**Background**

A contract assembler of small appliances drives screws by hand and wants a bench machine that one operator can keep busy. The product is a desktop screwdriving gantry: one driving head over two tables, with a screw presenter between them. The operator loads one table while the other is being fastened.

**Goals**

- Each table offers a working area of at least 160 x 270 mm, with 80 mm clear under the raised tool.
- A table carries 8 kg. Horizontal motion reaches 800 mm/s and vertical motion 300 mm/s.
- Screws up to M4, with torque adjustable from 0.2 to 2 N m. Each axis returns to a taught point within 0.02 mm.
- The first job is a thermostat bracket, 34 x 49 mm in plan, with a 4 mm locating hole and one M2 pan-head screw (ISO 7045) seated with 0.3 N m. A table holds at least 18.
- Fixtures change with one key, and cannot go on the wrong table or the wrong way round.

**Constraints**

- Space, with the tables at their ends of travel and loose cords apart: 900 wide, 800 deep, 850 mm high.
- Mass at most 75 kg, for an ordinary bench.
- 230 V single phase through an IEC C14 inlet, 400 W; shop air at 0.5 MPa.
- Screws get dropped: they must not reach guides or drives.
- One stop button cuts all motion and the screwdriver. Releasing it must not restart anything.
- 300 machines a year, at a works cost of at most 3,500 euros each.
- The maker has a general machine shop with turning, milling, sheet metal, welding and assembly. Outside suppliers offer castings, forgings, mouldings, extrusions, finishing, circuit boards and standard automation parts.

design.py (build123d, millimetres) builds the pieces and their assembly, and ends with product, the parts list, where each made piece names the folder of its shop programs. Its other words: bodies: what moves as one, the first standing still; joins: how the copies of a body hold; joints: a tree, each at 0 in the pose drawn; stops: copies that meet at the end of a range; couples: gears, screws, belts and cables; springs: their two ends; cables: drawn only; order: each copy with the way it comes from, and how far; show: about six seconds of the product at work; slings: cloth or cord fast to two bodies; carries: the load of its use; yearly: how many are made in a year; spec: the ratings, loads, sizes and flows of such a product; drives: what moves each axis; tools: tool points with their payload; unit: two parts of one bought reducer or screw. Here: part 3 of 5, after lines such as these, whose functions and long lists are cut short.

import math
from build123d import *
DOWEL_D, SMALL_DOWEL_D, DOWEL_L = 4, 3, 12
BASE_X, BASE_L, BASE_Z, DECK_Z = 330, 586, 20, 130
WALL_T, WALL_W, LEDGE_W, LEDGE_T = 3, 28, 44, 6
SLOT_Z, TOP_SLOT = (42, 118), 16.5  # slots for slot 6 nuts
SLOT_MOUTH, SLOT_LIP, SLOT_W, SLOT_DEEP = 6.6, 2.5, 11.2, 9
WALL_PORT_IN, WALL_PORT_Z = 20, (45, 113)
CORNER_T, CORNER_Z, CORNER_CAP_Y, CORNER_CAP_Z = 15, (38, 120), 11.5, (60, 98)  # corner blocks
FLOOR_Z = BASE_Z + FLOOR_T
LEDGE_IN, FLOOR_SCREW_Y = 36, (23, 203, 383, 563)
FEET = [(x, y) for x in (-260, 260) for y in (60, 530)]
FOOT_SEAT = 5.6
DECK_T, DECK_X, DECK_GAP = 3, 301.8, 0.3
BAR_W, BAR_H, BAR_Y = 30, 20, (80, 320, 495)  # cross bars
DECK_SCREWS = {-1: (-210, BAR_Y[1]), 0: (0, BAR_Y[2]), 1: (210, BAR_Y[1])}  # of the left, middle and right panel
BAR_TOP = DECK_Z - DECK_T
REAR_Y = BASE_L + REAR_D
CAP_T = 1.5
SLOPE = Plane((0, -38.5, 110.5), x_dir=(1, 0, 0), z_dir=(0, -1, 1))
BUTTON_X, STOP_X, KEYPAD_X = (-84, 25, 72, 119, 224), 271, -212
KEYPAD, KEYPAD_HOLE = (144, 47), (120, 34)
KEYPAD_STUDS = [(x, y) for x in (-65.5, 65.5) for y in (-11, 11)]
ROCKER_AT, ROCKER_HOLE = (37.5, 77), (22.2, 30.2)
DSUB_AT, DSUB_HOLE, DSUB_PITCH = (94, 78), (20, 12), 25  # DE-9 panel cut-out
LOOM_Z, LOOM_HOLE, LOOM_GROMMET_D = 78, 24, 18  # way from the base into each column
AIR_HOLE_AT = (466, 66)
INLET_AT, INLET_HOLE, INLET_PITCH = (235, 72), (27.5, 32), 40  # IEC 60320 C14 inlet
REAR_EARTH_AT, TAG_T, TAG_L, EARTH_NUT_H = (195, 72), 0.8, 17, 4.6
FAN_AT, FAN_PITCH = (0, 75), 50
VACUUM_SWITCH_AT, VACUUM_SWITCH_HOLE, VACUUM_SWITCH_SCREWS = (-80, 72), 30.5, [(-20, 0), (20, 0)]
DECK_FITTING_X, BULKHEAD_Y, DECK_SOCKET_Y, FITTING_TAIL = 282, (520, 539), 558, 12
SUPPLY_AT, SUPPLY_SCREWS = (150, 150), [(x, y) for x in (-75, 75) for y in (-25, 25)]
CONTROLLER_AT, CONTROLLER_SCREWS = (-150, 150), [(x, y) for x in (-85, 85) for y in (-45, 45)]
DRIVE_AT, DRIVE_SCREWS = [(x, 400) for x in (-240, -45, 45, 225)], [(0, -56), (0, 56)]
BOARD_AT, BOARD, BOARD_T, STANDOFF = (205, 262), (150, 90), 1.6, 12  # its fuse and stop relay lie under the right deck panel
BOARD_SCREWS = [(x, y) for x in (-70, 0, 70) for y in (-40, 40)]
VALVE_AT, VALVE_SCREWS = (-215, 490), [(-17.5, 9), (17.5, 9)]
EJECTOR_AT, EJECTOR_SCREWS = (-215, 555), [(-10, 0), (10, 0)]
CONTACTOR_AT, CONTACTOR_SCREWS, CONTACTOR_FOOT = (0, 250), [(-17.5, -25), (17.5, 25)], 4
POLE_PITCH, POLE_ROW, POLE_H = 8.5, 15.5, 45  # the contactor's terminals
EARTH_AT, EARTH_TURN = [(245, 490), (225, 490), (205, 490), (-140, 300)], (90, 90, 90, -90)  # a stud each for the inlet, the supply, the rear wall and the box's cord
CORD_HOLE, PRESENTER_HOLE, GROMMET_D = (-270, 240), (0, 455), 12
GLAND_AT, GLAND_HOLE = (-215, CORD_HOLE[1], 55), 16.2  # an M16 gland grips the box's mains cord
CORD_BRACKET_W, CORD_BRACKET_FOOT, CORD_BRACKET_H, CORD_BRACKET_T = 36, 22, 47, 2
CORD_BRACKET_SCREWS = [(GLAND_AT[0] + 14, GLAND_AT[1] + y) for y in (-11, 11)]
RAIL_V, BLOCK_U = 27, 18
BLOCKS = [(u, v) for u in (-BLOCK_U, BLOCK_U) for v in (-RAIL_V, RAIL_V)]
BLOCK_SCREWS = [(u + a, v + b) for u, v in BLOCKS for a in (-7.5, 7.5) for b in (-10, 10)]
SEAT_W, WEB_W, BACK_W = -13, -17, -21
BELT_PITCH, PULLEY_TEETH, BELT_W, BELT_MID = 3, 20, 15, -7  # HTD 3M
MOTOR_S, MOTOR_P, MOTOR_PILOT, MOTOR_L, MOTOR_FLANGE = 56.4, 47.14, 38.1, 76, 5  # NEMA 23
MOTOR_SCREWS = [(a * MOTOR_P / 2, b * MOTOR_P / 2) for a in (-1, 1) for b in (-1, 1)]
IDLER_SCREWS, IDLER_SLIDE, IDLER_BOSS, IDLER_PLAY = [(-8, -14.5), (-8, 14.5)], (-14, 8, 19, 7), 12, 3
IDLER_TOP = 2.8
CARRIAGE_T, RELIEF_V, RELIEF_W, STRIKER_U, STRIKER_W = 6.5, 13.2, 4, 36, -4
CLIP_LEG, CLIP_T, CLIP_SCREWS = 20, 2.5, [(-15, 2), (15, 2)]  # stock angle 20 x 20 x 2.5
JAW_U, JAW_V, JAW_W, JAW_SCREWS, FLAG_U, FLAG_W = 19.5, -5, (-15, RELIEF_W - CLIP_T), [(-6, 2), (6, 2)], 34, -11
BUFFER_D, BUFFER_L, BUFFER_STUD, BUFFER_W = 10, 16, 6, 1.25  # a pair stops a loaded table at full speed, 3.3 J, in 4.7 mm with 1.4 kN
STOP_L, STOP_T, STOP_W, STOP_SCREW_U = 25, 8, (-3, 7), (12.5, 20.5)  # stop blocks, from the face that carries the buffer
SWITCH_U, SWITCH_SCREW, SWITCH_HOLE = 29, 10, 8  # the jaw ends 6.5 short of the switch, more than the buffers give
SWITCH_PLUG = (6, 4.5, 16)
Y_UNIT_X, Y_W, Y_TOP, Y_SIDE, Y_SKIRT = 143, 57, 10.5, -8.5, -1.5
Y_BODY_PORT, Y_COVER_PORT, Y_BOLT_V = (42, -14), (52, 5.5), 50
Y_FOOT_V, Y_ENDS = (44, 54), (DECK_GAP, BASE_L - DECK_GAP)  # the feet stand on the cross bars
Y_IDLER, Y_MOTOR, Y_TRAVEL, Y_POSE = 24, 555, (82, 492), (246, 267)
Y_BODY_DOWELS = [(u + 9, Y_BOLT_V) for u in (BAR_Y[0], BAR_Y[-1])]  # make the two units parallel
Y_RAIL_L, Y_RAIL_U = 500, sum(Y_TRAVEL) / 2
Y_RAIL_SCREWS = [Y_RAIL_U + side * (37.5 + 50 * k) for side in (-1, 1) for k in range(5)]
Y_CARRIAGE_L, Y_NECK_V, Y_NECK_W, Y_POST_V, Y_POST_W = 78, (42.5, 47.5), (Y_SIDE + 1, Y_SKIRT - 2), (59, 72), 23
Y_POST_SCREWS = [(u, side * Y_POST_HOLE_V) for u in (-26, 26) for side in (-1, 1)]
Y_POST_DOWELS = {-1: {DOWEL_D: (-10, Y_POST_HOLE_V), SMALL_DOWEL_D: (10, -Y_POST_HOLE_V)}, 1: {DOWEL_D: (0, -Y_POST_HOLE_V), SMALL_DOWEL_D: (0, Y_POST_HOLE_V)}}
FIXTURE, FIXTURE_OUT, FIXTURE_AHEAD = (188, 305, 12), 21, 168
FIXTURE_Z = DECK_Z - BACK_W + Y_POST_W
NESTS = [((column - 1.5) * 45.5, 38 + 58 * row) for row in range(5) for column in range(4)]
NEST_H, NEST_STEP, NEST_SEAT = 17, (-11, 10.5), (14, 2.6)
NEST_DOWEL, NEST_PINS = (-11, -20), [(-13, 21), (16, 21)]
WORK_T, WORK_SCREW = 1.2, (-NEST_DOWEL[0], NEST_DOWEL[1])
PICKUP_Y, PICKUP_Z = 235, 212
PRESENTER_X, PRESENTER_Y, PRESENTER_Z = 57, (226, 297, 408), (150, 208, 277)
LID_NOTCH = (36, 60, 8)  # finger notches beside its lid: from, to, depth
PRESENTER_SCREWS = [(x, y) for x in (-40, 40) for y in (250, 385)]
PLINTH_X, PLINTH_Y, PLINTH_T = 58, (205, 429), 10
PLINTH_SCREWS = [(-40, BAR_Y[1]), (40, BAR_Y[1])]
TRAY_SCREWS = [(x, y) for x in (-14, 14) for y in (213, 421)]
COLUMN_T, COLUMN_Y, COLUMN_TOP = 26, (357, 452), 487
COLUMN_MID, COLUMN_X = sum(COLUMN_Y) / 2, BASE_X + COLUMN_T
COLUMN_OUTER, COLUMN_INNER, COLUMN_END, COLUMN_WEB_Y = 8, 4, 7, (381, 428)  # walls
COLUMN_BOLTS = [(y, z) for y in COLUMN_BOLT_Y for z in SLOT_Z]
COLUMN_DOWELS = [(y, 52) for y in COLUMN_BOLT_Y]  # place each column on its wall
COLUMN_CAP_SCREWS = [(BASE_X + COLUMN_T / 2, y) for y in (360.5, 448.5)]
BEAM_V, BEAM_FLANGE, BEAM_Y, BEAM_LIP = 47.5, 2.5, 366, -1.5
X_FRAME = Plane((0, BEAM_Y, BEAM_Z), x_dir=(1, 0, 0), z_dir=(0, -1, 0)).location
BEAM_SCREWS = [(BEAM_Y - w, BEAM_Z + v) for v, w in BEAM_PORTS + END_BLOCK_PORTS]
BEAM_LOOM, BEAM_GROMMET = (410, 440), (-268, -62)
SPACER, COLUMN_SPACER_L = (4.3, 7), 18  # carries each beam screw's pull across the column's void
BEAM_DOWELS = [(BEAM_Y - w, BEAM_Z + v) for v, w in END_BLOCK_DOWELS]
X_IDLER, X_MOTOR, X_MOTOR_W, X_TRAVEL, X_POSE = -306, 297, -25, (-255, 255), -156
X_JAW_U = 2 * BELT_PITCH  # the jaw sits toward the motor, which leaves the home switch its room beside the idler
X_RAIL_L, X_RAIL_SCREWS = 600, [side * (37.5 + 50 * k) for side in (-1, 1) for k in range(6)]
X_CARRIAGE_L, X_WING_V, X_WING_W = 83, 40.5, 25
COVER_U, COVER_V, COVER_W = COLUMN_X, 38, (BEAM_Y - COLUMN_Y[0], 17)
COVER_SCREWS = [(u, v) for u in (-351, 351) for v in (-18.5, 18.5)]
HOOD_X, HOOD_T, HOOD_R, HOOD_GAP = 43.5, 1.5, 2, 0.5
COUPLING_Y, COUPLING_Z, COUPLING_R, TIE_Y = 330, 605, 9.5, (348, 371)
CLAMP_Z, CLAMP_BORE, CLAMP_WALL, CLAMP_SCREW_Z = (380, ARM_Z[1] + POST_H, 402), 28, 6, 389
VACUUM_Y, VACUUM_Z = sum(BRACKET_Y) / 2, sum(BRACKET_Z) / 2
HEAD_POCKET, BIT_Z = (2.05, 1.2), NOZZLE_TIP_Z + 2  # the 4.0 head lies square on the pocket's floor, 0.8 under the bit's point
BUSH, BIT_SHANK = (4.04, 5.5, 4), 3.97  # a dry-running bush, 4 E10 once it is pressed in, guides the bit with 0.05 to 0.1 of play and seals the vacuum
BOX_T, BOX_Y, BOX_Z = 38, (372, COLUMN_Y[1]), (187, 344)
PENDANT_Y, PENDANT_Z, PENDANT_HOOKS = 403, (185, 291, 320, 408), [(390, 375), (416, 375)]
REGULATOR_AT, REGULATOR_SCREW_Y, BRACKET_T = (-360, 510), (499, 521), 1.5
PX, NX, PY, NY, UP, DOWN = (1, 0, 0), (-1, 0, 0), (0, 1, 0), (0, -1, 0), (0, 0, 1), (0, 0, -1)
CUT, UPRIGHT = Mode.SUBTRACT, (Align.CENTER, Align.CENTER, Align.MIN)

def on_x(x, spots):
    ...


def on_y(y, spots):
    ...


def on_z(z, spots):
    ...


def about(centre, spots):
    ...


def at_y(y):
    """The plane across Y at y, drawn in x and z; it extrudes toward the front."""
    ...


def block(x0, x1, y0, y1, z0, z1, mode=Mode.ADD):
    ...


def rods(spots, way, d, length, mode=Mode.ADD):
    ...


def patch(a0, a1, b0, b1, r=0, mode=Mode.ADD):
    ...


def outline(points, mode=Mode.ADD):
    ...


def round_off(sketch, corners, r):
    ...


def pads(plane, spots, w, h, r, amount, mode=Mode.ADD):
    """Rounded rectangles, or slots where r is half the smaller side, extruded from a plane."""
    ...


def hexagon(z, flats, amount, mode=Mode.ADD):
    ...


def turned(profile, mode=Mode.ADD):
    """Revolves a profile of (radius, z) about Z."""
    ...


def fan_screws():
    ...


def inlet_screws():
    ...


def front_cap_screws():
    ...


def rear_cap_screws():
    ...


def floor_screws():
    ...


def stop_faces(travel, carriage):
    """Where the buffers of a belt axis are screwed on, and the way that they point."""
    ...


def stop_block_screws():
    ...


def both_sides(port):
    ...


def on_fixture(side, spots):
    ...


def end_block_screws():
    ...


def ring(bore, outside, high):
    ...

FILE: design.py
def make_driver_bit():  # 4 mm round shank with a driving flat, PH0 point
    r = BIT_SHANK / 2
    with BuildPart() as bit:
        turned([(0, BIT_Z), (0.5, BIT_Z), (1.25, BIT_Z + 1.5), (1.25, VACUUM_Z), (r, VACUUM_Z + 2), (r, CLAMP_Z[1]), (0, CLAMP_Z[1])])
        block(1.3, 2.5, -2, 2, CLAMP_Z[1] - 8, CLAMP_Z[1], CUT)
        pads(Plane.XY.offset(BIT_Z), [(a, b) for a in (-1.3, 1.3) for b in (-1.3, 1.3)], 2, 2, 0, 3, CUT)
    return bit.part


def make_plug_ring():
    with BuildPart() as plug:
        turned([(0, 0), (8, 0), (8, 5.5), (6.5, 7), (0, 7)])
    return plug.part


def make_cable_boot():
    ribs = [(r - 0.015 * z, z + dz) for z in range(14, 56, 5) for r, dz in ((6, 0), (5, 0), (5, 1.5), (6, 1.5))]
    with BuildPart() as boot:
        turned([(0, 0), (6, 0), *ribs, (5, 58), (0, 58)])
    return boot.part


def make_ferrite():
    with BuildPart() as ferrite:
        turned([(3.5, -17), (5.5, -17), (5.5, -13), (9, -12), (9, 12), (5.5, 13), (5.5, 17), (3.5, 17)])
    return ferrite.part


def make_coupling():  # GX16 plug and socket, mated; along z
    with BuildPart() as coupling:
        turned([(0, 0), (6.5, 0), (6.5, 7), (8, 9), (8, 12), (COUPLING_R, 12), (COUPLING_R, 15), (8.5, 15), (8.5, 21), (COUPLING_R, 21), (COUPLING_R, 38), (8.5, 38), (8.5, 44),
                (6.5, 46), (6.5, 52), (0, 52)])
    return coupling.part


def make_cable_tie():  # round the coupling at the origin, and behind the hood's wall
    back = COUPLING_R + HOOD_T
    with BuildPart() as tie:
        with BuildSketch():
            Circle(9.5)
            patch(0, back + 1, -9.5, 9.5)
            Circle(8.5, mode=CUT)
            patch(0, back, -8.5, 8.5, mode=CUT)
        extrude(amount=1.8, both=True)
    return tie.part


def make_driver_box():  # its back lies on x = 0
    wide = (BOX_Y[1] - BOX_Y[0]) / 2
    with BuildPart() as box:
        block(-BOX_T, 0, -wide, wide, *BOX_Z)
        fillet(box.edges(), 5)
        with BuildSketch(Plane.YZ.offset(-BOX_T / 2)):  # seam between its halves
            patch(-wide - 1, wide + 1, BOX_Z[0] - 1, BOX_Z[1] + 1)
            patch(0.5 - wide, wide - 0.5, BOX_Z[0] + 0.5, BOX_Z[1] - 0.5, 4.5, CUT)
        extrude(amount=0.8, mode=CUT)
        rods(on_x(-BOX_T, [(6 * k, BOX_Z[1] - z) for k in range(-5, 6) for z in (12, 19) if k]), PX, 1.6, 0.6, CUT)  # vents
        rods([(-BOX_T, 0, BOX_Z[1] - 19)], NX, 3, 0.6)  # lamp
        rods([(-26, 0, BOX_Z[1] - 1)], UP, 22, 3)
        pads(Plane.XY.offset(BOX_Z[0] + 1), [(-21, -13)], 13, 20, 3, -15)  # mains plug
        rods([(-21, -13, BOX_Z[0] - 14)], DOWN, 13, 10)
        rods([(-21, -13, BOX_Z[0] - 24)], DOWN, 10, 14)
    return box.part


def terminals(spot, poles, pitch=5):
    """A row of plug-in screw terminals along y."""
    x, y, z = spot
    block(x - 4.5, x + 4.5, y - poles * pitch / 2, y + poles * pitch / 2, z, z + 11)
    rods([(x, y + (k - (poles - 1) / 2) * pitch, z + 11) for k in range(poles)], DOWN, 3, 3, CUT)


def make_box_terminals():
    with BuildPart() as green:
        terminals((-11, -22, BOX_Z[1]), 4)
        terminals((-11, 22, BOX_Z[1]), 4)
    return green.part


# ---------------------------------------------------------------- presenter

def presenter_side(inset):
    (front, step, rear), (low, deck, top) = PRESENTER_Y, PRESENTER_Z
    corners = [(front + inset, low), (rear - inset, low), (rear - inset, top - inset), (step + inset, top - inset), (step + inset, deck - inset), (front + inset, deck - inset)]
    with BuildSketch(Plane.YZ) as side:
        outline(corners)
        round_off(side, corners[2:4], 7)
        round_off(side, corners[5:], 2)
    return side.sketch


def make_presenter_body():
    (front, step, rear), (low, deck, top) = PRESENTER_Y, PRESENTER_Z
    with BuildPart() as body:
        extrude(presenter_side(0.3), PRESENTER_X - 1.5, both=True)
        block(-53, 53, step + 18, rear - 34, top - 60, top, CUT)  # hopper
        block(-6, 9, step - 1, step + 18, deck - 0.3, deck + 14, CUT)  # the rail's way out of it
        pads(at_y(front), [(0, deck)], 28, 50, 3, -16, CUT)
        block(-PRESENTER_X, PRESENTER_X, step + LID_NOTCH[0], step + LID_NOTCH[1], top - LID_NOTCH[2], top, CUT)
        block(-40, -28, front, front + 6, low, low + 3, CUT)
        rods(on_z(low, PRESENTER_SCREWS), UP, 4, 8, CUT)
        rods([(x, front + 0.3, low + 14) for x in (-26, 0, 26)], PY, 8, 1.5, CUT)
        rods([(x, front + 0.5, low + 14) for x in (-26, 0, 26)], PY, 6, 1.5)
    return body.part


def make_presenter_sides():
    (front, step, rear), (low, deck, top) = PRESENTER_Y, PRESENTER_Z
    with BuildPart() as sides:
        for side in (-1, 1):
            extrude(Pos(side * PRESENTER_X, 0, 0) * presenter_side(0), 1.5, dir=(-side, 0, 0))
            rods(on_x(side * PRESENTER_X, [(step + 9, top - 8), (rear - 22, top - 8), (step + 7, deck + 8), (front + 47, deck - 9), (front + 8, deck - 9)]), (-side, 0, 0), 5, 0.8, CUT)
            pads(Plane.YZ.offset(side * PRESENTER_X), [(step + 38 + 14 * k, deck + 8 + 11 * j) for k in range(5) for j in range(3)], 3, 7, 0, -side * 1.5, CUT)
        block(-PRESENTER_X, PRESENTER_X, step + LID_NOTCH[0], step + LID_NOTCH[1], top - LID_NOTCH[2], top, CUT)
        block(26, 46, rear - 25, rear - 13, top - 0.3, top + 1.5)  # power switch
        block(30, 42, rear - 23, rear - 15, top + 1.5, top + 4)
    return sides.part


def make_presenter_lid():
    (_, step, rear), top = PRESENTER_Y, PRESENTER_Z[2]
    with BuildPart() as lid:
        block(-53, 53, step + 18, rear - 34, top - 2.5, top)
        rods([(38, step + 42, top)], DOWN, 15, 1, CUT)
    return lid.part


def make_presenter_counter():
    face = PRESENTER_Y[1] + 0.3
    with BuildPart() as counter:
        pads(at_y(face), [(28, 248)], 43, 33, 2, 1.5)
        pads(at_y(face), [(28, 255)], 30, 13, 0, 1.5, CUT)
        rods([(x, face - 1.5, 239) for x in (14, 26, 41)], NY, 6.5, 0.8)
        rods([(33.5, face - 1.5, 239)], NY, 3.5, 0.8)
        for side in (-1, 1):  # the light barrier at the pickup
            block(side * 19, side * 30, PICKUP_Y - 6, PICKUP_Y + 3, PRESENTER_Z[1] + 1.7, PICKUP_Z + 4)
    return counter.part


def make_presenter_digits():
    with BuildPart() as digits:
        pads(at_y(PRESENTER_Y[1] + 0.3), [(28, 255)], 30, 13, 0, 1.2)
    return digits.part


def make_presenter_escapement():  # rail, hold-down plate and separating disc
    (front, step, _), deck = PRESENTER_Y, PRESENTER_Z[1] - 0.3
    with BuildPart() as works:
        pads(Plane.XY.offset(deck), [(0, PICKUP_Y + 8)], 70, 30, 3, 2)
        rods([(0, PICKUP_Y + 11, deck + 2)], UP, 28, PICKUP_Z - deck - 2)
        with Locations((0, PICKUP_Y + 11, deck + 2)):
            with PolarLocations(12, 4):
                Box(5, 3, 3, align=UPRIGHT, mode=CUT)
        rods(on_z(PICKUP_Z, [(0, PICKUP_Y + 11)]) + on_z(deck + 2, [(-22, PICKUP_Y + 17), (22, PICKUP_Y + 17)]), UP, 6, 2.5)
        block(-13.5, 13.5, front + 2, front + 16, deck - 23, deck)
        block(-4, 4, front, front + 12, deck - 11, deck + 2, CUT)
        rods([(x, front + 2, z) for x in (-8.5, 8.5) for z in (deck - 17, deck - 7)], NY, 4, 1.5)
        block(-3.5, 5.5, PICKUP_Y + 23, step + 17, deck, PICKUP_Z + 1)
        block(-0.5, 2.5, PICKUP_Y + 26, step + 17, deck + 1, PICKUP_Z + 1, CUT)
        block(5.5, 24, step - 34, step - 3, deck, deck + 2)
        block(9, 11.5, step - 34, step - 1, deck, deck + 20)
        block(-1, 11.5, step - 34, step - 1, PICKUP_Z + 3, PICKUP_Z + 4.5)
        block(9, 26, step - 2, step + 0.3, deck + 12, deck + 22)
        rods([(11.5, step - y, deck + 13) for y in (12, 26)], PX, 5.5, 3)
    return works.part


def make_thermostat_bracket():  # the work, on a nest's top
    with BuildPart() as bracket:
        block(-16, 18, -14, 24, 0, WORK_T)
        block(-16, 18, -14 - WORK_T, -14, NEST_STEP[1] - NEST_H, WORK_T)
        block(-16, 18, -25, -14, NEST_STEP[1] - NEST_H, NEST_STEP[1] - NEST_H + WORK_T)
        rods(on_z(0, NEST_PINS), UP, 2.4, WORK_T, CUT)
        rods(on_z(-NEST_H, [NEST_DOWEL]), UP, 4, NEST_H, CUT)
        with Locations((*WORK_SCREW, NEST_STEP[1] - NEST_H + WORK_T)):  # a drawn collar, tapped M2 and countersunk
            Cylinder(1.6, 2.5, align=(Align.CENTER, Align.CENTER, Align.MAX))
            Cylinder(1, 6, mode=CUT)
            Cone(1, 1.4, 0.4, align=(Align.CENTER, Align.CENTER, Align.MAX), mode=CUT)
        hexagon(WORK_T, 17, 3.5)
        pads(Plane.XY.offset(13.7), [(-5, 0), (5, 0)], 0.8, 4.8, 0, 6)  # terminals
    return bracket.part


def make_thermostat_cap():
    with BuildPart() as cap:
        rods([(0, 0, 4.7)], UP, 14, 9)
    return cap.part


# ---------------------------------------------------------------- controls; each bears on its panel at z = 0

def make_push_button():
    with BuildPart() as button:
        turned([(0, 2.2), (7.1, 2.2), (7.1, 1), (7.6, 1), (7.6, 2), (9.6, 2), (11, 0.6), (11, 0), (9.5, 0), (9.5, -16), (8.5, -16), (8.5, -30), (0, -30)])
        pads(Plane.XY.offset(-30), [(x, y) for x in (-4.75, 0, 4.75) for y in (-3, 3)], 0.5, 2.8, 0, -7)
    return button.part


def make_stop_body():
    with BuildPart() as body:
        turned([(0, 6), (14.7, 6), (14.7, 0), (11, 0), (11, -20), (0, -20)])
    return body.part


def make_stop_collar():
    with BuildPart() as collar:
        turned([(0, 6), (14.2, 6), (14.2, 11), (12, 13), (0, 13)])
    return collar.part


def make_stop_head():
    with BuildPart() as head:
        with BuildSketch(Plane.XZ):
            with BuildLine():
                Polyline((10, 22), (10, 21.4), (0, 21.4), (0, 13), (18.5, 13), (20, 14.5), (20, 18.5))
                RadiusArc((20, 18.5), (10, 22), -16)
            make_face()
        revolve(axis=Axis.Z)
    return head.part


def make_stop_contacts():
    with BuildPart() as contacts:
        block(-19, 19, -10, 10, -47, -20)
        rods([(x, y, -47) for x in (-13, 13) for y in (-5, 5)], UP, 5.5, 3, CUT)
    return contacts.part


def keypad_keys():
    return [(x, y) for x in (7, 22.5, 38, 53.5) for y in (0, 13.5)] + [(-53, 0), (-53, 13.5)] + [(x, -13.5) for x in (-53, -37.5, -22, -6.5, 15, 47)]


def make_keypad_bezel():
    with BuildPart() as bezel:
        pads(Plane.XY, [(0, 0)], *KEYPAD, 3, 3)
        chamfer(bezel.faces().sort_by(Axis.Z)[-1].edges(), 1.2)
        pads(Plane.XY.offset(3), [(0, 0)], KEYPAD[0] - 14, KEYPAD[1] - 6, 2, -1.5, CUT)
        pads(Plane.XY, [(0, 0)], KEYPAD_HOLE[0] - 1, KEYPAD_HOLE[1] - 1, 3.5, -20)
        rods(on_z(0, KEYPAD_STUDS), DOWN, 3, 9)
    return bezel.part


def make_keypad_face():
    with BuildPart() as face:
        pads(Plane.XY.offset(1.5), [(0, 0)], KEYPAD[0] - 14, KEYPAD[1] - 6, 2, 1)
        pads(Plane.XY, [(-25, 3)], 34, 17, 0, 3, CUT)
    return face.part


def make_keypad_keys():
    with BuildPart() as keys:
        pads(Plane.XY.offset(2.5), keypad_keys(), 12, 9.5, 2, 0.8)
    return keys.part


def make_keypad_display():
    with BuildPart() as display:
        pads(Plane.XY.offset(1.5), [(-25, 3)], 34, 17, 0, 0.9)
    return display.part


def make_mains_switch():
    wide, tall = ROCKER_HOLE
    with BuildPart() as switch:
        pads(Plane.XY, [(0, 0)], 25, 32, 1, 2.2)
        pads(Plane.XY, [(0, 0)], wide - 0.3, tall - 0.3, 1.6, -17)
        with BuildSketch(Plane.YZ):
            outline([(-13.5, 2.2), (13.5, 2.2), (12.5, 9), (-13.5, 3.5)])
        extrude(amount=10, both=True)
        with BuildSketch(Plane.YZ):  # snap wedges
            outline([(tall / 2 - 0.2, -WALL_T), (tall / 2 + 0.5, -WALL_T), (tall / 2 - 0.2, -11)])
            mirror(about=Plane.YZ)
        extrude(amount=5, both=True)
        pads(Plane.XY.offset(-17), [(x, y) for x in (-5.5, 5.5) for y in (0, 10)], 6.3, 0.8, 0, -9)
    return switch.part

def make_mains_inlet():
    with BuildPart() as inlet:
        pads(Plane.XY, [(0, 0)], 31, 36, 2, 3)
        pads(Plane.XY, [(0, 0)], 50, 12, 6, 3)
        pads(Plane.XY, [(0, 0)], INLET_HOLE[0] - 0.4, INLET_HOLE[1] - 0.4, 2, -24)
        pads(Plane.XY.offset(3), [(0, 5)], 24, 16, 3, -17, CUT)
        pads(Plane.XY.offset(-14), [(-7, 3), (7, 3), (0, 7)], 2, 4, 0, 13)
        pads(Plane.XY.offset(3), [(0, -10)], 22, 8, 1, -1, CUT)
        pads(Plane.XY.offset(-24), [(-7, 3), (7, 3), (0, 9)], 0.8, 4.8, 0, -8)
        rods([(-INLET_PITCH / 2, 0, 0), (INLET_PITCH / 2, 0, 0)], UP, 3.4, 3, CUT)
    return inlet.part


def make_pendant_socket():
    with BuildPart() as socket:
        pads(Plane.XY, [(0, 0)], 31, 12.6, 1.5, 1)
        pads(Plane.XY.offset(1), [(0, 0)], 17, 8.4, 2.5, 6)
        pads(Plane.XY, [(0, 0)], DSUB_HOLE[0] - 0.6, DSUB_HOLE[1] - 0.6, 2.5, -9)
        rods([(-DSUB_PITCH / 2, 0, 0), (DSUB_PITCH / 2, 0, 0)], UP, 3.2, 1, CUT)
    return socket.part


def make_pendant_plug():  # grips a shell that ends at z = 7
    with BuildPart() as plug:
        with BuildSketch(Plane.XZ) as plan:
            corners = [(-16, 3), (16, 3), (16, 26), (9, 30), (7, 42), (-7, 42), (-9, 30), (-16, 26)]
            outline(corners)
        extrude(amount=7.5, both=True)
        chamfer(plug.edges().filter_by(Axis.Z), 1.5)
        rods([(0, 0, 42)], UP, 9.5, 10)
        rods([(-DSUB_PITCH / 2, 0, 24), (DSUB_PITCH / 2, 0, 24)], UP, 5, 22)
        pads(Plane.XY, [(0, 0)], 17, 8.4, 2.5, 7, CUT)
    return plug.part


PENDANT_SOCKET = (-16, PENDANT_Z[0], 11)


def make_pendant_case():
    low, neck, shoulder, top = PENDANT_Z
    half = [(45, low), (46, neck), (63, shoulder), (64, top)]
    corners = half + [(-x, y) for x, y in half[::-1]]
    hooks = [(y - PENDANT_Y, z) for y, z in PENDANT_HOOKS]
    with BuildPart() as case:
        with BuildSketch() as plan:
            outline(corners)
            round_off(plan, corners, 8)
        extrude(amount=28)
        fillet(case.faces().sort_by(Axis.Z)[-1].edges(), 3)
        with BuildSketch(Plane.YZ):  # the grip is thinner than the head
            outline([(low - 1, 23), (shoulder - 8, 23), (shoulder - 1, 28.5), (low - 1, 28.5)])
        extrude(amount=70, both=True, mode=CUT)
        pads(Plane.XY.offset(28), [(0, 361)], 114, 76, 3, -1, CUT)
        pads(Plane.XY.offset(27), [(0, 364)], 102, 55, 0, -1, CUT)
        pads(Plane.XY.offset(2), [(x, low + 16 + 12.5 * k) for x in (-46, 46) for k in range(8)], 3, 1.6, 0, 19, CUT)
        pads(Plane.XY, [(x, y - 5.1) for x, y in hooks], 4.2, 14.2, 2.1, 2, CUT)  # keyholes
        pads(Plane.XY.offset(1.9), [(x, y - 5) for x, y in hooks], 8.4, 18.4, 4.2, 3, CUT)
        rods([(x, y - 10, 0) for x, y in hooks], UP, 8.4, 2, CUT)
        pads(Plane(PENDANT_SOCKET, x_dir=PX, z_dir=NY), [(0, 0)], 17, 8.4, 2.5, 4)
        rods([(39, 306, 23)], UP, 9, 1.5)
        rods([(-37, 307, 23), (-28, 307, 23)], UP, 3, 0.6)  # lamps
        with BuildSketch(Plane.XY.offset(19)) as seam:  # between its shells
            outline(corners)
            round_off(seam, corners, 8)
            offset(amount=-0.5, mode=CUT)
        extrude(amount=0.6, mode=CUT)
    return case.part


def make_pendant_screen():
    with BuildPart() as screen:
        pads(Plane.XY.offset(26), [(0, 364)], 102, 55, 0, 0.8)
    return screen.part


def make_pendant_keys():
    spots = [(13 * a, 200 + 11 * b) for a in range(-2, 3) for b in range(6)] + [(x, y) for x in (-26, 0, 26) for y in (270, 281)] + [(-13, 275.5), (13, 275.5), (0, 296)]
    with BuildPart() as keys:
        pads(Plane.XY.offset(23), spots, 11, 8.5, 1.5, 0.8)
    return keys.part


# ---------------------------------------------------------------- air and electrics

def make_regulator_body():  # about its axis; it hangs under its bracket
    under = DECK_Z - BRACKET_T
    with BuildPart() as body:
        turned([(0, 82), (16.5, 82), (16.5, 90), (0, 90)])
        pads(Plane.XY.offset(90), [(0, 0)], 34, 36, 6, 28)
        turned([(0, 118), (17, 118), (18, under), (15, under), (15, 140), (13, 140), (13, 168), (11, 172), (0, 172)])
        with Locations((0, 0, 146)):
            with PolarLocations(13.2, 12):
                Box(1.6, 2, 26, align=UPRIGHT, mode=CUT)
        for side in (-1, 1):  # push-in elbows
            rods([(0, side * 18, 105)], (0, side, 0), 12, 17)
            with Locations((0, side * 35, 105)):
                Sphere(6.6)
            rods([(0, side * 35, 105)], DOWN, 13.2, 19)
        rods([(-17, 0, 105)], NX, 12, 9)
        rods([(-26, 0, 105)], NX, 40, 23)  # gauge
        rods([(-49, 0, 105)], PX, 34, 3, CUT)
    return body.part


def make_regulator_dial():
    with BuildPart() as dial:
        rods([(-46, 0, 105)], NX, 34, 1)
        with Locations(*[Pos(-47, 0, 105) * Rot(27 * k, 0, 0) * Pos(0, 0, 13.5) for k in range(-5, 6)]):
            Box(0.6, 0.6, 4, mode=CUT)
        with Locations(Pos(-47.3, 0, 105) * Rot(-130, 0, 0) * Pos(0, 0, 4)):
            Box(0.6, 1.4, 19)
    return dial.part


def make_regulator_bowl():
    with BuildPart() as bowl:
        turned([(13.5, 82), (13.5, 48), (10, 40), (5, 38), (5, 29), (0, 29), (0, 40), (9, 42), (11.5, 48.5), (11.5, 82)])
    return bowl.part


def make_regulator_nut():
    return ring(30, 37, 8)


def make_bulkhead():
    with BuildPart() as fitting:
        hexagon(0, 14, 3)
        turned([(2.05, -FITTING_TAIL), (6, -FITTING_TAIL), (6, 0), (5.5, 0), (5.5, 11), (4, 11), (4, 13), (5, 13), (5, 14.5), (2.05, 14.5)])
        rods([(0, 0, 0)], UP, 4.1, 3, CUT)
    return fitting.part


def make_deck_socket():
    with BuildPart() as socket:
        turned([(0, -FITTING_TAIL), (6, -FITTING_TAIL), (6, 0), (7.5, 0), (7.5, 2), (6, 2), (6, 8), (4.8, 8), (4.8, 1), (0, 1)])
        with Locations((0, 0, 1)):
            with PolarLocations(2.7, 4):
                Cylinder(0.5, 5.5, align=UPRIGHT)
    return socket.part


def make_vacuum_fitting():
    with BuildPart() as fitting:
        hexagon(0, 7, 4)
        turned([(1.25, -4), (2.5, -4), (2.5, 0), (3.4, 0), (3.4, 4), (3.9, 4), (3.9, 14), (2, 14), (2, 4), (1.25, 4)])
        rods([(0, 0, 0)], UP, 2.5, 4, CUT)
    return fitting.part


def make_vacuum_valve():
    with BuildPart() as valve:
        block(-27, 34, -13.5, 13.5, 0, 17)
        block(34, 62, -13, 30, 0, 17)
        rods([(-27, 0, 8.5)], NX, 12, 16)
        rods([(0, 13.5, 8.5)], PY, 12, 16)
        rods(on_z(0, VALVE_SCREWS), UP, 3.3, 17, CUT)
    return valve.part


def make_ejector():
    with BuildPart() as ejector:
        block(-20, 20, -9, 9, 0, 13)
        rods([(0, -9, 6.5)], NY, 11, 10)
        rods([(20, 0, 6.5)], PX, 10, 12)
        rods([(-20, 0, 6.5)], NX, 12, 24)
        rods(on_z(0, EJECTOR_SCREWS), UP, 3.3, 13, CUT)
    return ejector.part


def make_vacuum_switch():  # bears on its panel at z = 0, with its display and setting keys outside
    with BuildPart() as switch:
        pads(Plane.XY, [(0, 0)], 48, 34, 3, 3)
        pads(Plane.XY, [(0, 0)], VACUUM_SWITCH_HOLE - 0.5, VACUUM_SWITCH_HOLE - 0.5, 2.2, -28)
        pads(Plane.XY.offset(3), [(0, 5)], 24, 14, 1, -0.6, CUT)
        rods([(x, -9, 3) for x in (-8, 0, 8)], UP, 5, 0.8)
        rods([(x, -6, -28) for x in (-7.5, 7.5)], DOWN, 10, 12)
        rods(on_z(0, VACUUM_SWITCH_SCREWS), UP, 3.4, 3, CUT)
    return switch.part


def make_power_supply():
    with BuildPart() as supply:
        block(-107.5, 107.5, -57.5, 57.5, 0, 30)
        block(90.5, 107.5, -55, 55, 16, 30, CUT)
        rods([(99, 9.5 * k, 16) for k in range(-4, 5)], UP, 6.5, 2.5)
        pads(Plane.XY.offset(30), [(-45 + 7 * k, 0) for k in range(-4, 5)], 3.5, 52, 0, -2, CUT)
        rods(on_z(0, SUPPLY_SCREWS), UP, 4, 4, CUT)
    return supply.part


def make_stepper_drive():
    with BuildPart() as drive:
        block(-37.5, 37.5, -59, 59, 0, 3)
        block(-37.5, 27, -51, 51, 3, 34)
        pads(Plane.XY.offset(34), [(-30 + 7 * k, 0) for k in range(8)], 3, 84, 0, -3, CUT)
        pads(Plane.XY, DRIVE_SCREWS, 4.5, 4.5, 0, 3, CUT)
    return drive.part


def make_drive_terminals():
    with BuildPart() as green:
        terminals((31.5, -25, 3), 6)
        terminals((31.5, 25, 3), 6)
    return green.part


def make_controller():
    with BuildPart() as controller:
        block(-90, 90, -60, 60, 0, 3)
        block(-69, 69, -60, 60, 3, 28)
        pads(Plane.XY.offset(28), [(10 * k, 0) for k in range(-5, 6)], 3, 70, 0, -2, CUT)
        rods(on_z(0, CONTROLLER_SCREWS), UP, 4.5, 3, CUT)
    return controller.part


def make_controller_terminals():
    with BuildPart() as green:
        terminals((-73.5, 0, 3), 14)
        terminals((73.5, 0, 3), 14)
    return green.part


def make_contactor():
    with BuildPart() as contactor:
        block(-22.5, 22.5, -29, 29, 0, CONTACTOR_FOOT)
        block(-22.5, 22.5, -20.5, 20.5, CONTACTOR_FOOT, POLE_H)
        block(-22.5, 22.5, -10, 10, POLE_H, 57)
        rods([(POLE_PITCH * pole, POLE_ROW * row, POLE_H) for pole in range(-2, 3) for row in (-1, 1)], DOWN, 5.5, 2, CUT)
        rods(on_z(0, CONTACTOR_SCREWS), UP, 4.5, CONTACTOR_FOOT, CUT)
    return contactor.part


def make_fan():
    with BuildPart() as fan:
        pads(Plane.XY, [(0, 0)], 60, 60, 4, 25)
        rods([(0, 0, 0)], UP, 57, 25, CUT)
        rods([(0, 0, 0)], UP, 31, 23)
        with Locations(*[Rot(0, 0, 120 * k) * Pos(22, 0, 1.5) for k in range(3)]):
            Box(15, 3, 3)
        with Locations(*[Rot(0, 0, 360 / 7 * k) * Pos(20.5, 0, 14) * Rot(40, 0, 0) for k in range(7)]):
            Box(13, 16, 1)
        rods([(x - FAN_AT[0], z - FAN_AT[1], 0) for x, z in fan_screws()], UP, 4, 12, CUT)
    return fan.part


def make_box_plug_ring():
    return make_plug_ring()


def make_box_cable_boot():
    return make_cable_boot()


# ---------------------------------------------------------------- where each copy goes, in the order of assembly

# Medium thread locker goes on all set screws, lock nuts, float guides and pendant hooks, and on every screw of the axes and the head
PLACES, BODIES, ORDER, JOINS, NAMED = {}, {"frame": []}, [], [], {}
HERE = Location()


def spot(frame, point):
    return tuple((frame * Pos(*point)).position)


def heading(frame, way):
    return tuple(round(a - b, 6) for a, b in zip(spot(frame, way), spot(frame, (0, 0, 0))))


def facing(point, z_dir, x_dir=None):
    return Plane(point, x_dir=x_dir, z_dir=z_dir).location


def copy(piece, place, body="frame"):
    PLACES.setdefault(piece, []).append(place)
    BODIES.setdefault(body, []).append(f"{piece}-{len(PLACES[piece])}")
    return BODIES[body][-1]


def copies(piece, shape):
    return [place * shape for place in PLACES[piece]]


def put(steps, way, travel, *names):
    steps.append({"put": list(names), "from": way, "travel": travel})
    return names[0]


def unit(steps, way, travel, place, *pieces, body="frame"):
    """Puts the parts of one bought unit in one step."""
    return put(steps, way, travel, *[copy(piece, place, body) for piece in pieces])


def put_group(steps, name, inner, way, travel):
    steps += [{"group": name, "steps": inner}, {"put": ["@" + name], "from": way, "travel": travel}]


def fasten(steps, kind, m, length, spots, way, body="frame", frame=HERE, sink=0):
    """Drives a screw along way at each spot; its head seats sink below the spot."""
    back = tuple(-a for a in way)
    names = [copy(f"{kind} screw M{m}x{length}", frame * facing(at, back) * Pos(0, 0, -sink), body) for at in spots]
    return put(steps, heading(frame, back), length + sink + 5, *names)


def clamp_slots(steps, spots, body="frame", frame=HERE):
    """Screws with captive washers, which spread their 2.5 kN over 25 mm2 beside a slot."""
    put(steps, heading(frame, UP), 17, *[copy("Sems screw", frame * Pos(*at), body) for at in spots])


def dowel(steps, spots, way, into, body="frame", frame=HERE, d=DOWEL_D):
    """Presses an m6 dowel, wet with retaining compound, along way into the H7 hole at each spot, until its middle lies there."""
    names = [copy("Dowel" if d == DOWEL_D else "Small dowel", frame * facing(at, way) * Pos(0, 0, -DOWEL_L / 2), body) for at in spots]
    put(steps, heading(frame, tuple(-a for a in way)), 2 * DOWEL_L, *names)
    JOINS.extend([name, into, "press"] for name in names)


def earth_stud(steps, place):
    """A screw from outside, locked to the bare metal by a serrated nut; a second one holds the tag of one wire. Place lies on the wall's inner face."""
    fasten(steps, "Button", 4, 20, [(0, 0, -WALL_T)], UP, frame=place)
    for piece, z in (("Earth nut", 0), ("Earth tag", EARTH_NUT_H), ("Earth nut", EARTH_NUT_H + TAG_T)):
        unit(steps, heading(place, UP), 20, place * Pos(0, 0, z), piece)


def fit_frame():
    put(ORDER, UP, 10, copy("Floor", Pos(0, 0, BASE_Z)))
    nuts = [copy("Clinch nut", Pos(x, y, FLOOR_Z)) for x, y in FEET]
    put(ORDER, UP, 10, *nuts)
    JOINS.extend([name, "Floor-1", "press"] for name in nuts)
    unit(ORDER, UP, 10, Pos(*CORD_HOLE, FLOOR_Z), "Loom grommet")
    put(ORDER, DOWN, 10, *[copy("Foot", Pos(x, y, BASE_Z)) for x, y in FEET])
    fasten(ORDER, "Cap", 6, 16, on_z(BASE_Z - FOOT_SEAT, FEET), UP)
    put(ORDER, UP, 20, copy("Right wall", facing((BASE_X, 0, 0), UP, PY)), copy("Left wall", facing((-BASE_X, BASE_L, 0), UP, NY)))
    fasten(ORDER, "Button", 4, 8, on_z(BASE_Z, floor_screws()), UP)
    for side, wall in ((-1, "Left wall-1"), (1, "Right wall-1")):
        dowel(ORDER, on_x(side * BASE_X, COLUMN_DOWELS), (-side, 0, 0), wall)
    for piece, side, at in (("Loom grommet", -1, (COLUMN_MID, LOOM_Z)), ("Loom grommet", 1, (COLUMN_MID, LOOM_Z)), ("Grommet", -1, AIR_HOLE_AT)):
        unit(ORDER, (side, 0, 0), 10, facing((side * BASE_X, *at), (side, 0, 0)), piece)
    seats = [(side, y, z) for side in (-1, 1) for y, z in COLUMN_BOLTS] + [(-1, y, SLOT_Z[1]) for y in REGULATOR_SCREW_Y]
    put(ORDER, PY, 250, *[copy("Slot nut", facing((side * (BASE_X - SLOT_LIP), y, z), (side, 0, 0), PY)) for side, y, z in seats])
    for y, way, inward in ((0, NY, PY), (BASE_L, PY, NY)):
        put(ORDER, way, 20, *[copy("Corner block", facing((side * BASE_X, y, sum(CORNER_Z) / 2), (0, 0, -side * way[1]), (-side, 0, 0))) for side in (-1, 1)])
        fasten(ORDER, "Cap", 5, 20, [(side * (BASE_X - WALL_PORT_IN), y + way[1] * CORNER_T, z) for side in (-1, 1) for z in WALL_PORT_Z], inward, sink=6)


def fit_electrics():
    def on_floor(at):
        return Pos(*at, FLOOR_Z)

    unit(ORDER, UP, 120, on_floor(SUPPLY_AT), "Power supply")
    fasten(ORDER, "Button", 4, 6, on_z(BASE_Z, about(SUPPLY_AT, SUPPLY_SCREWS)), UP)
    unit(ORDER, UP, 120, on_floor(CONTROLLER_AT), "Controller", "Controller terminals")
    for at in DRIVE_AT:
        unit(ORDER, UP, 120, on_floor(at), "Stepper drive", "Drive terminals")
    fasten(ORDER, "Button", 4, 6, on_z(FLOOR_Z + 3, about(CONTROLLER_AT, CONTROLLER_SCREWS) + [s for at in DRIVE_AT for s in about(at, DRIVE_SCREWS)]), DOWN)
    put(ORDER, UP, 120, *[copy("Standoff", on_floor(at)) for at in about(BOARD_AT, BOARD_SCREWS)])
    fasten(ORDER, "Button", 3, 8, on_z(BASE_Z, about(BOARD_AT, BOARD_SCREWS)), UP)
    put(ORDER, UP, 120, copy("Interface board", on_floor(BOARD_AT) * Pos(0, 0, STANDOFF)))
    fasten(ORDER, "Button", 3, 6, on_z(FLOOR_Z + STANDOFF + BOARD_T, about(BOARD_AT, BOARD_SCREWS)), DOWN)
    for piece, at, screws, thick, length in (("Vacuum valve", VALVE_AT, VALVE_SCREWS, 17, 20), ("Ejector", EJECTOR_AT, EJECTOR_SCREWS, 13, 16)):
        unit(ORDER, UP, 120, on_floor(at), piece)
        fasten(ORDER, "Cap", 3, length, on_z(FLOOR_Z + thick, about(at, screws)), DOWN)
    unit(ORDER, UP, 120, on_floor(CONTACTOR_AT), "Contactor")
    fasten(ORDER, "Button", 4, 8, on_z(FLOOR_Z + CONTACTOR_FOOT, about(CONTACTOR_AT, CONTACTOR_SCREWS)), DOWN)
    for at, turn in zip(EARTH_AT, EARTH_TURN):
        earth_stud(ORDER, on_floor(at) * Rot(0, 0, turn))
    steps, gland = [], facing(GLAND_AT, NX, UP)
    put(steps, UP, 10, copy("Cord bracket", HERE))
    unit(steps, NX, 15, gland, "Cord gland")
    unit(steps, PX, 30, gland * Pos(0, 0, -CORD_BRACKET_T - 5), "Gland nut")
    put_group(ORDER, "cord grip", steps, UP, 120)
    fasten(ORDER, "Button", 4, 6, on_z(FLOOR_Z + CORD_BRACKET_T, CORD_BRACKET_SCREWS), DOWN)
    JOINS.append([unit(ORDER, PX, 40, facing((BASE_X, *ROCKER_AT), PX, PY), "Mains switch"), "Right wall-1", "snap"])
    unit(ORDER, PX, 20, facing((BASE_X, *DSUB_AT), PX, PY), "Pendant socket")
    fasten(ORDER, "Button", 3, 5, on_x(BASE_X + 1, about(DSUB_AT, [(-DSUB_PITCH / 2, 0), (DSUB_PITCH / 2, 0)])), NX)


def fit_panels():
    def on_slope(x, s=0, depth=0):
        return SLOPE.location * Pos(x, s, -depth)

    steps, out, inward = [], tuple(SLOPE.z_dir), tuple(-SLOPE.z_dir)
    put(steps, UP, 10, copy("Front panel", HERE))
    put(steps, out, 45, *[copy("Push button", on_slope(x)) for x in BUTTON_X])
    put(steps, inward, 80, *[copy("Button nut", on_slope(x, 0, WALL_T + 3)) for x in BUTTON_X])
    unit(steps, out, 30, on_slope(STOP_X), "Stop body", "Stop collar", "Stop head")
    unit(steps, inward, 80, on_slope(STOP_X, 0, WALL_T + 6), "Stop ring")
    unit(steps, inward, 60, on_slope(STOP_X), "Stop contacts")
    unit(steps, out, 30, on_slope(KEYPAD_X), "Keypad bezel", "Keypad face", "Keypad keys", "Keypad display")
    put(steps, inward, 80, *[copy("Stud nut", on_slope(KEYPAD_X + x, s, WALL_T + 2.4)) for x, s in KEYPAD_STUDS])
    put_group(ORDER, "front", steps, NY, 40)
    steps = []
    put(steps, UP, 10, copy("Rear wall", HERE))
    unit(steps, NY, 30, facing((FAN_AT[0], REAR_Y - WALL_T, FAN_AT[1]), NY, PX), "Fan")
    fasten(steps, "Button", 4, 12, on_y(REAR_Y, fan_screws()), NY)
    unit(steps, PY, 40, facing((INLET_AT[0], REAR_Y, INLET_AT[1]), PY, NX), "Mains inlet")
    unit(steps, PY, 45, facing((VACUUM_SWITCH_AT[0], REAR_Y, VACUUM_SWITCH_AT[1]), PY, NX), "Vacuum switch")
    fasten(steps, "Button", 3, 6, on_y(REAR_Y + 3, inlet_screws() + about(VACUUM_SWITCH_AT, VACUUM_SWITCH_SCREWS)), NY)
    earth_stud(steps, facing((REAR_EARTH_AT[0], REAR_Y - WALL_T, REAR_EARTH_AT[1]), NY, DOWN))
    put_group(ORDER, "rear", steps, PY, 40)
    for side in (-1, 1):
        place = Plane.YZ.offset(side * BASE_X - CAP_T * (side < 0)).location
        put(ORDER, (side, 0, 0), 10, copy("Front cap", place), copy("Rear cap", place))
        fasten(ORDER, "Button", 3, 8, on_x(side * (BASE_X + CAP_T), front_cap_screws() + rear_cap_screws()), (-side, 0, 0))
    put(ORDER, UP, 30, *[copy("Cross bar", Pos(0, y, BAR_TOP)) for y in BAR_Y])
    fasten(ORDER, "Cap", 5, 20, [(side * (BASE_X - LEDGE_IN), y, BAR_TOP) for side in (-1, 1) for y in BAR_Y], DOWN, sink=6)  # finger-tight until both Y units are bolted down


def fit_belt_axis(steps, axis, frame, kind, rail_u, rail_screws, idler, motor, motor_w, travel, pose, jaw_u=0):
    """Rails, drive and carriage of X, Y1 or Y2, on the profile that steps already holds."""
    def at(u, v=0, w=0):
        return frame * Pos(u, v, w)

    up, down, ahead = heading(frame, UP), heading(frame, DOWN), heading(frame, PX)
    rotor, wheel, carried = f"{axis} rotor", f"{axis} idler", at(pose)
    gripped, switch = at(pose + jaw_u), travel[0] + jaw_u - SWITCH_U
    steps.append({"put": [copy("Idler slide", at(idler))], "path": [[6 * a for a in down], [-60 * a for a in ahead]]})
    clamp_slots(steps, on_z(WEB_W, about((idler, 0), IDLER_SCREWS)), frame=frame)
    case, shaft = copy("Axis motor", at(motor, 0, motor_w)), copy("Axis motor shaft", at(motor, 0, motor_w), rotor)
    put(steps, down, 100, case, shaft)
    fasten(steps, "Cap", 4, 12, on_z(motor_w - MOTOR_FLANGE, about((motor, 0), MOTOR_SCREWS)), UP, frame=frame)
    driver = put(steps, up, 30, copy("Axis pulley", at(motor, 0, BELT_MID), rotor))
    fasten(steps, "Set", 4, 4, [(motor + 7.5, 0, BELT_MID)], NX, rotor, frame)
    follower = put(steps, up, 30, copy("Idler", at(idler, 0, BELT_MID), wheel), copy("Idler sleeve", at(idler, 0, WEB_W)))
    fasten(steps, "Cap", 5, 30, [(idler, 0, IDLER_TOP)], DOWN, frame=frame)
    for v in (-RAIL_V, RAIL_V):
        put(steps, up, 30, copy(f"{kind} rail", at(rail_u, v, SEAT_W)))
    fasten(steps, "Cap", 3, 8, [(u, v, SEAT_W + 3.5) for u in rail_screws for v in (-RAIL_V, RAIL_V)], DOWN, frame=frame)
    put(steps, heading(frame, NX), pose - idler + 80, *[copy("Ball block", at(pose + u, v, SEAT_W), axis) for u, v in BLOCKS])
    put(steps, up, 40, copy("Switch plug", at(switch, 0, WEB_W - SWITCH_PLUG[2])))
    put(steps, up, 30, copy("Home switch", at(switch, 0, WEB_W)))
    fasten(steps, "Button", 3, 6, [(switch - SWITCH_SCREW, 0, WEB_W + 2)], DOWN, frame=frame)
    loop = copy(f"{kind} belt", at(idler, 0, BELT_MID))
    steps.append({"put": [loop], "in_place": "wound"})  # laid round both pulleys in the open channel, with the idler slid in
    jaw = put(steps, up, 30, copy("Belt jaw", gripped, axis))
    put(steps, up, 30, copy("Belt clip", gripped, axis))
    fasten(steps, "Sunk", 3, 8, on_z(RELIEF_W, CLIP_SCREWS), DOWN, axis, gripped)
    # The idler is now drawn out with 75 N, the side load that the motor is rated for, by a spring balance hooked on its screw's head, and its slide is clamped; it would slip at 1 kN
    carriage = put(steps, up, 40, copy(f"{kind} carriage", carried, axis))
    fasten(steps, "Cap", 3, 6, on_z(3, BLOCK_SCREWS), DOWN, axis, carried)
    fasten(steps, "Sunk", 3, 12, on_z(CARRIAGE_T, JAW_SCREWS), DOWN, axis, gripped)
    NAMED[axis] = dict(frame=frame, motor=[case, shaft], pulley=driver, idler=follower, jaw=jaw, belt=loop, carriage=carriage, buffers=[],
                       motor_u=motor, idler_u=idler, pose=pose, range=[end - pose for end in travel])


def fit_buffers(steps, axis, face, way):
    frame = NAMED[axis]["frame"]
    pair = [copy("Axis buffer", frame * facing((face, v, BUFFER_W), way)) for v in (-RAIL_V, RAIL_V)]
    NAMED[axis]["buffers"].append(put(steps, heading(frame, way), BUFFER_STUD + 5, *pair))


def fit_y_unit(axis, frame, pose):
    steps = []
    put(steps, UP, 10, copy("Y body", frame))
    fit_belt_axis(steps, axis, frame, "Y", Y_RAIL_U, Y_RAIL_SCREWS, Y_IDLER, Y_MOTOR, BACK_W, Y_TRAVEL, pose)
    for face, way in stop_faces(Y_TRAVEL, Y_CARRIAGE_L):
        put(steps, UP, 30, *[copy("Stop block", frame * facing((face, v, 0), UP, way)) for v in (-RAIL_V, RAIL_V)])
        fit_buffers(steps, axis, face, way)
    fasten(steps, "Cap", 4, 16, on_z(STOP_W[0], stop_block_screws()), DOWN, frame=frame)
    for at, bar in zip(Y_BODY_DOWELS, ("Cross bar-1", "Cross bar-3")):
        dowel(ORDER, [(*at, BACK_W - DECK_T)], DOWN, bar, frame=frame)
    put_group(ORDER, f"{axis} unit", steps, UP, 100)
    fasten(ORDER, "Cap", 4, 16, [(u, v, WEB_W) for u in BAR_Y for v in (-Y_BOLT_V, Y_BOLT_V)], DOWN, frame=frame)
    for u, way, out in zip(Y_ENDS, (PX, NX), (NY, PY)):
        put(ORDER, out, 30, copy("Y end plate", frame * Plane.YZ.offset(u - CAP_T * (way == PX)).location))
        fasten(ORDER, "Button", 3, 8, on_x(u - way[0] * CAP_T, both_sides(Y_BODY_PORT)), way, frame=frame)
    put(ORDER, UP, 40, copy("Y cover", frame))
    for u, way in zip(Y_ENDS, (PX, NX)):
        fasten(ORDER, "Button", 3, 8, on_x(u - way[0] * CAP_T, both_sides(Y_COVER_PORT)), way, frame=frame)


def fit_fixture(axis, side, piece):
    """The fixture is built on the bench, and goes on and comes off whole."""
    steps, table = [], Pos(side * (Y_UNIT_X + FIXTURE_OUT), NAMED[axis]["pose"] - FIXTURE_AHEAD, FIXTURE_Z)
    top = table * Pos(0, 0, FIXTURE[2])
    for d, at in Y_POST_DOWELS[side].items():
        dowel(ORDER, on_z(0, on_fixture(side, [at])), DOWN, NAMED[axis]["carriage"], axis, table, d)
    NAMED[axis]["table"] = put(steps, UP, 10, copy(piece, table, axis))
    nests = [copy("Nest", top * Pos(*at), axis) for at in NESTS]
    put(steps, UP, 25, *nests)
    for pin_piece, spots, z in (("Nest dowel", [NEST_DOWEL], NEST_STEP[1]), ("Nest pin", NEST_PINS, NEST_H - 6)):
        pins = [[copy(pin_piece, top * Pos(*at) * Pos(x, y, z), axis), nest, "press"] for at, nest in zip(NESTS, nests) for x, y in spots]
        put(steps, UP, 30, *[name for name, *_ in pins])
        JOINS.extend(pins)
    put(steps, UP, 10, *[copy("Nest ring", top * Pos(*at, NEST_H - NEST_SEAT[1]), axis) for at in NESTS])
    fasten(steps, "Sunk", 4, 25, on_z(NEST_H, NESTS), DOWN, axis, top)
    put_group(ORDER, f"{axis} fixture", steps, UP, 20)
    fasten(ORDER, "Cap", 4, 16, on_z(0, on_fixture(side, Y_POST_SCREWS)), DOWN, axis, top, 5)
    for k in ((16, 17, 18) if side < 0 else (17, 18, 19)):
        JOINS.append([unit(ORDER, UP, 20, top * Pos(*NESTS[k], NEST_H), "Thermostat bracket", "Thermostat cap", body=axis), nests[k], "rests"])


def fit_deck(side, piece):
    """The deck is shut last, when all is wired. A side panel slides in from the rear, goes under the Y body's lip and swings down."""
    steps, x, name = [], side * DECK_FITTING_X, piece.lower()
    put(steps, UP, 10, copy(piece, Pos(0, 0, BAR_TOP)))
    if side:
        put(steps, UP, 25, *[copy("Bulkhead", Pos(x, y, DECK_Z)) for y in BULKHEAD_Y], copy("Deck socket", Pos(x, DECK_SOCKET_Y, DECK_Z)))
        put(steps, DOWN, 20, *[copy("Panel nut", Pos(x, y, BAR_TOP - 2.5)) for y in (*BULKHEAD_Y, DECK_SOCKET_Y)])
        way_out = {"turn": {"at": (side * (Y_UNIT_X + Y_FOOT_V[1] + DECK_GAP), 0, BAR_TOP), "axis": (0, -side, 0), "angle": 2}, "path": [[side * 3.2, 0, 0], [0, 0, 11], [0, REAR_Y + 10, 0]]}
    else:
        unit(steps, UP, 10, Pos(*PRESENTER_HOLE, DECK_Z), "Grommet")
        way_out = {"path": [[0, 0, 6], [0, -BASE_L - 70, 0]]}
    ORDER.extend([{"group": name, "steps": steps}, {"put": ["@" + name], **way_out}])
    fasten(ORDER, "Sunk", 3, 10, on_z(DECK_Z, [DECK_SCREWS[side]]), DOWN)


def fit_presenter():
    put(ORDER, UP, 100, copy("Presenter plinth", Pos(0, 0, DECK_Z)))
    fasten(ORDER, "Cap", 4, 16, on_z(DECK_Z + PLINTH_T, PLINTH_SCREWS), DOWN, sink=5)
    steps = []
    put(steps, UP, 10, copy("Presenter tray", Pos(0, 0, DECK_Z + PLINTH_T)))
    unit(steps, UP, 20, HERE, "Presenter body", "Presenter sides", "Presenter lid", "Presenter counter", "Presenter digits", "Presenter escapement")
    fasten(steps, "Cap", 4, 12, on_z(DECK_Z + PLINTH_T, PRESENTER_SCREWS), UP, sink=4.5)
    put_group(ORDER, "presenter", steps, UP, 100)
    for pair in (TRAY_SCREWS[::2], TRAY_SCREWS[1::2]):  # from the front, and from the rear under the beam
        fasten(ORDER, "Cap", 4, 16, on_z(PRESENTER_Z[0], pair), DOWN)


def fit_gantry():
    def fit_column(side, piece):
        put(ORDER, (side, 0, 0), 30, copy(piece, HERE))
        fasten(ORDER, "Cap", 6, 12, on_x(side * COLUMN_X, COLUMN_BOLTS), (-side, 0, 0), sink=COLUMN_T - COLUMN_INNER)

    steps = []
    put(steps, UP, 10, copy("Beam", X_FRAME))
    unit(steps, UP, 10, X_FRAME * facing((BEAM_GROMMET[0], BEAM_V, BEAM_GROMMET[1]), PY), "Beam grommet")
    fit_belt_axis(steps, "x", X_FRAME, "X", 0, X_RAIL_SCREWS, X_IDLER, X_MOTOR, X_MOTOR_W, X_TRAVEL, X_POSE, X_JAW_U)
    for side, (face, way) in zip((-1, 1), stop_faces(X_TRAVEL, X_CARRIAGE_L)):
        end = put(steps, NY, 30, copy("Beam end block", X_FRAME * facing((side * BASE_X, 0, 0), UP, way)))
        fit_buffers(steps, "x", face, way)
        dowel(steps, on_x(side * BASE_X, BEAM_DOWELS), way, end)
    fasten(steps, "Cap", 4, 30, on_z(STOP_W[1], end_block_screws()), DOWN, frame=X_FRAME)
    fit_column(-1, "Left column")
    ORDER.extend([{"group": "beam", "steps": steps}, {"put": ["@beam"], "path": [[10, 0, 0], [0, 0, 120]]}])
    fit_column(1, "Right column")
    for side in (-1, 1):
        out = (side, 0, 0)
        put(ORDER, out, 30, *[copy("Column spacer", facing(at, out)) for at in on_x(side * (BASE_X + COLUMN_INNER), BEAM_SCREWS)])
        fasten(ORDER, "Cap", 4, 30, on_x(side * (BASE_X + COLUMN_INNER + COLUMN_SPACER_L), BEAM_SCREWS), (-side, 0, 0))
    put(ORDER, UP, 10, *[copy("Column cap", Pos(side * (BASE_X + COLUMN_T / 2), 0, COLUMN_TOP)) for side in (-1, 1)])
    fasten(ORDER, "Button", 3, 8, [(side * x, y, COLUMN_TOP + CAP_T) for side in (-1, 1) for x, y in COLUMN_CAP_SCREWS], DOWN)
    put(ORDER, NY, 30, copy("Beam cover", X_FRAME))
    fasten(ORDER, "Sunk", 4, 16, on_z(COVER_W[1], COVER_SCREWS), DOWN, frame=X_FRAME)
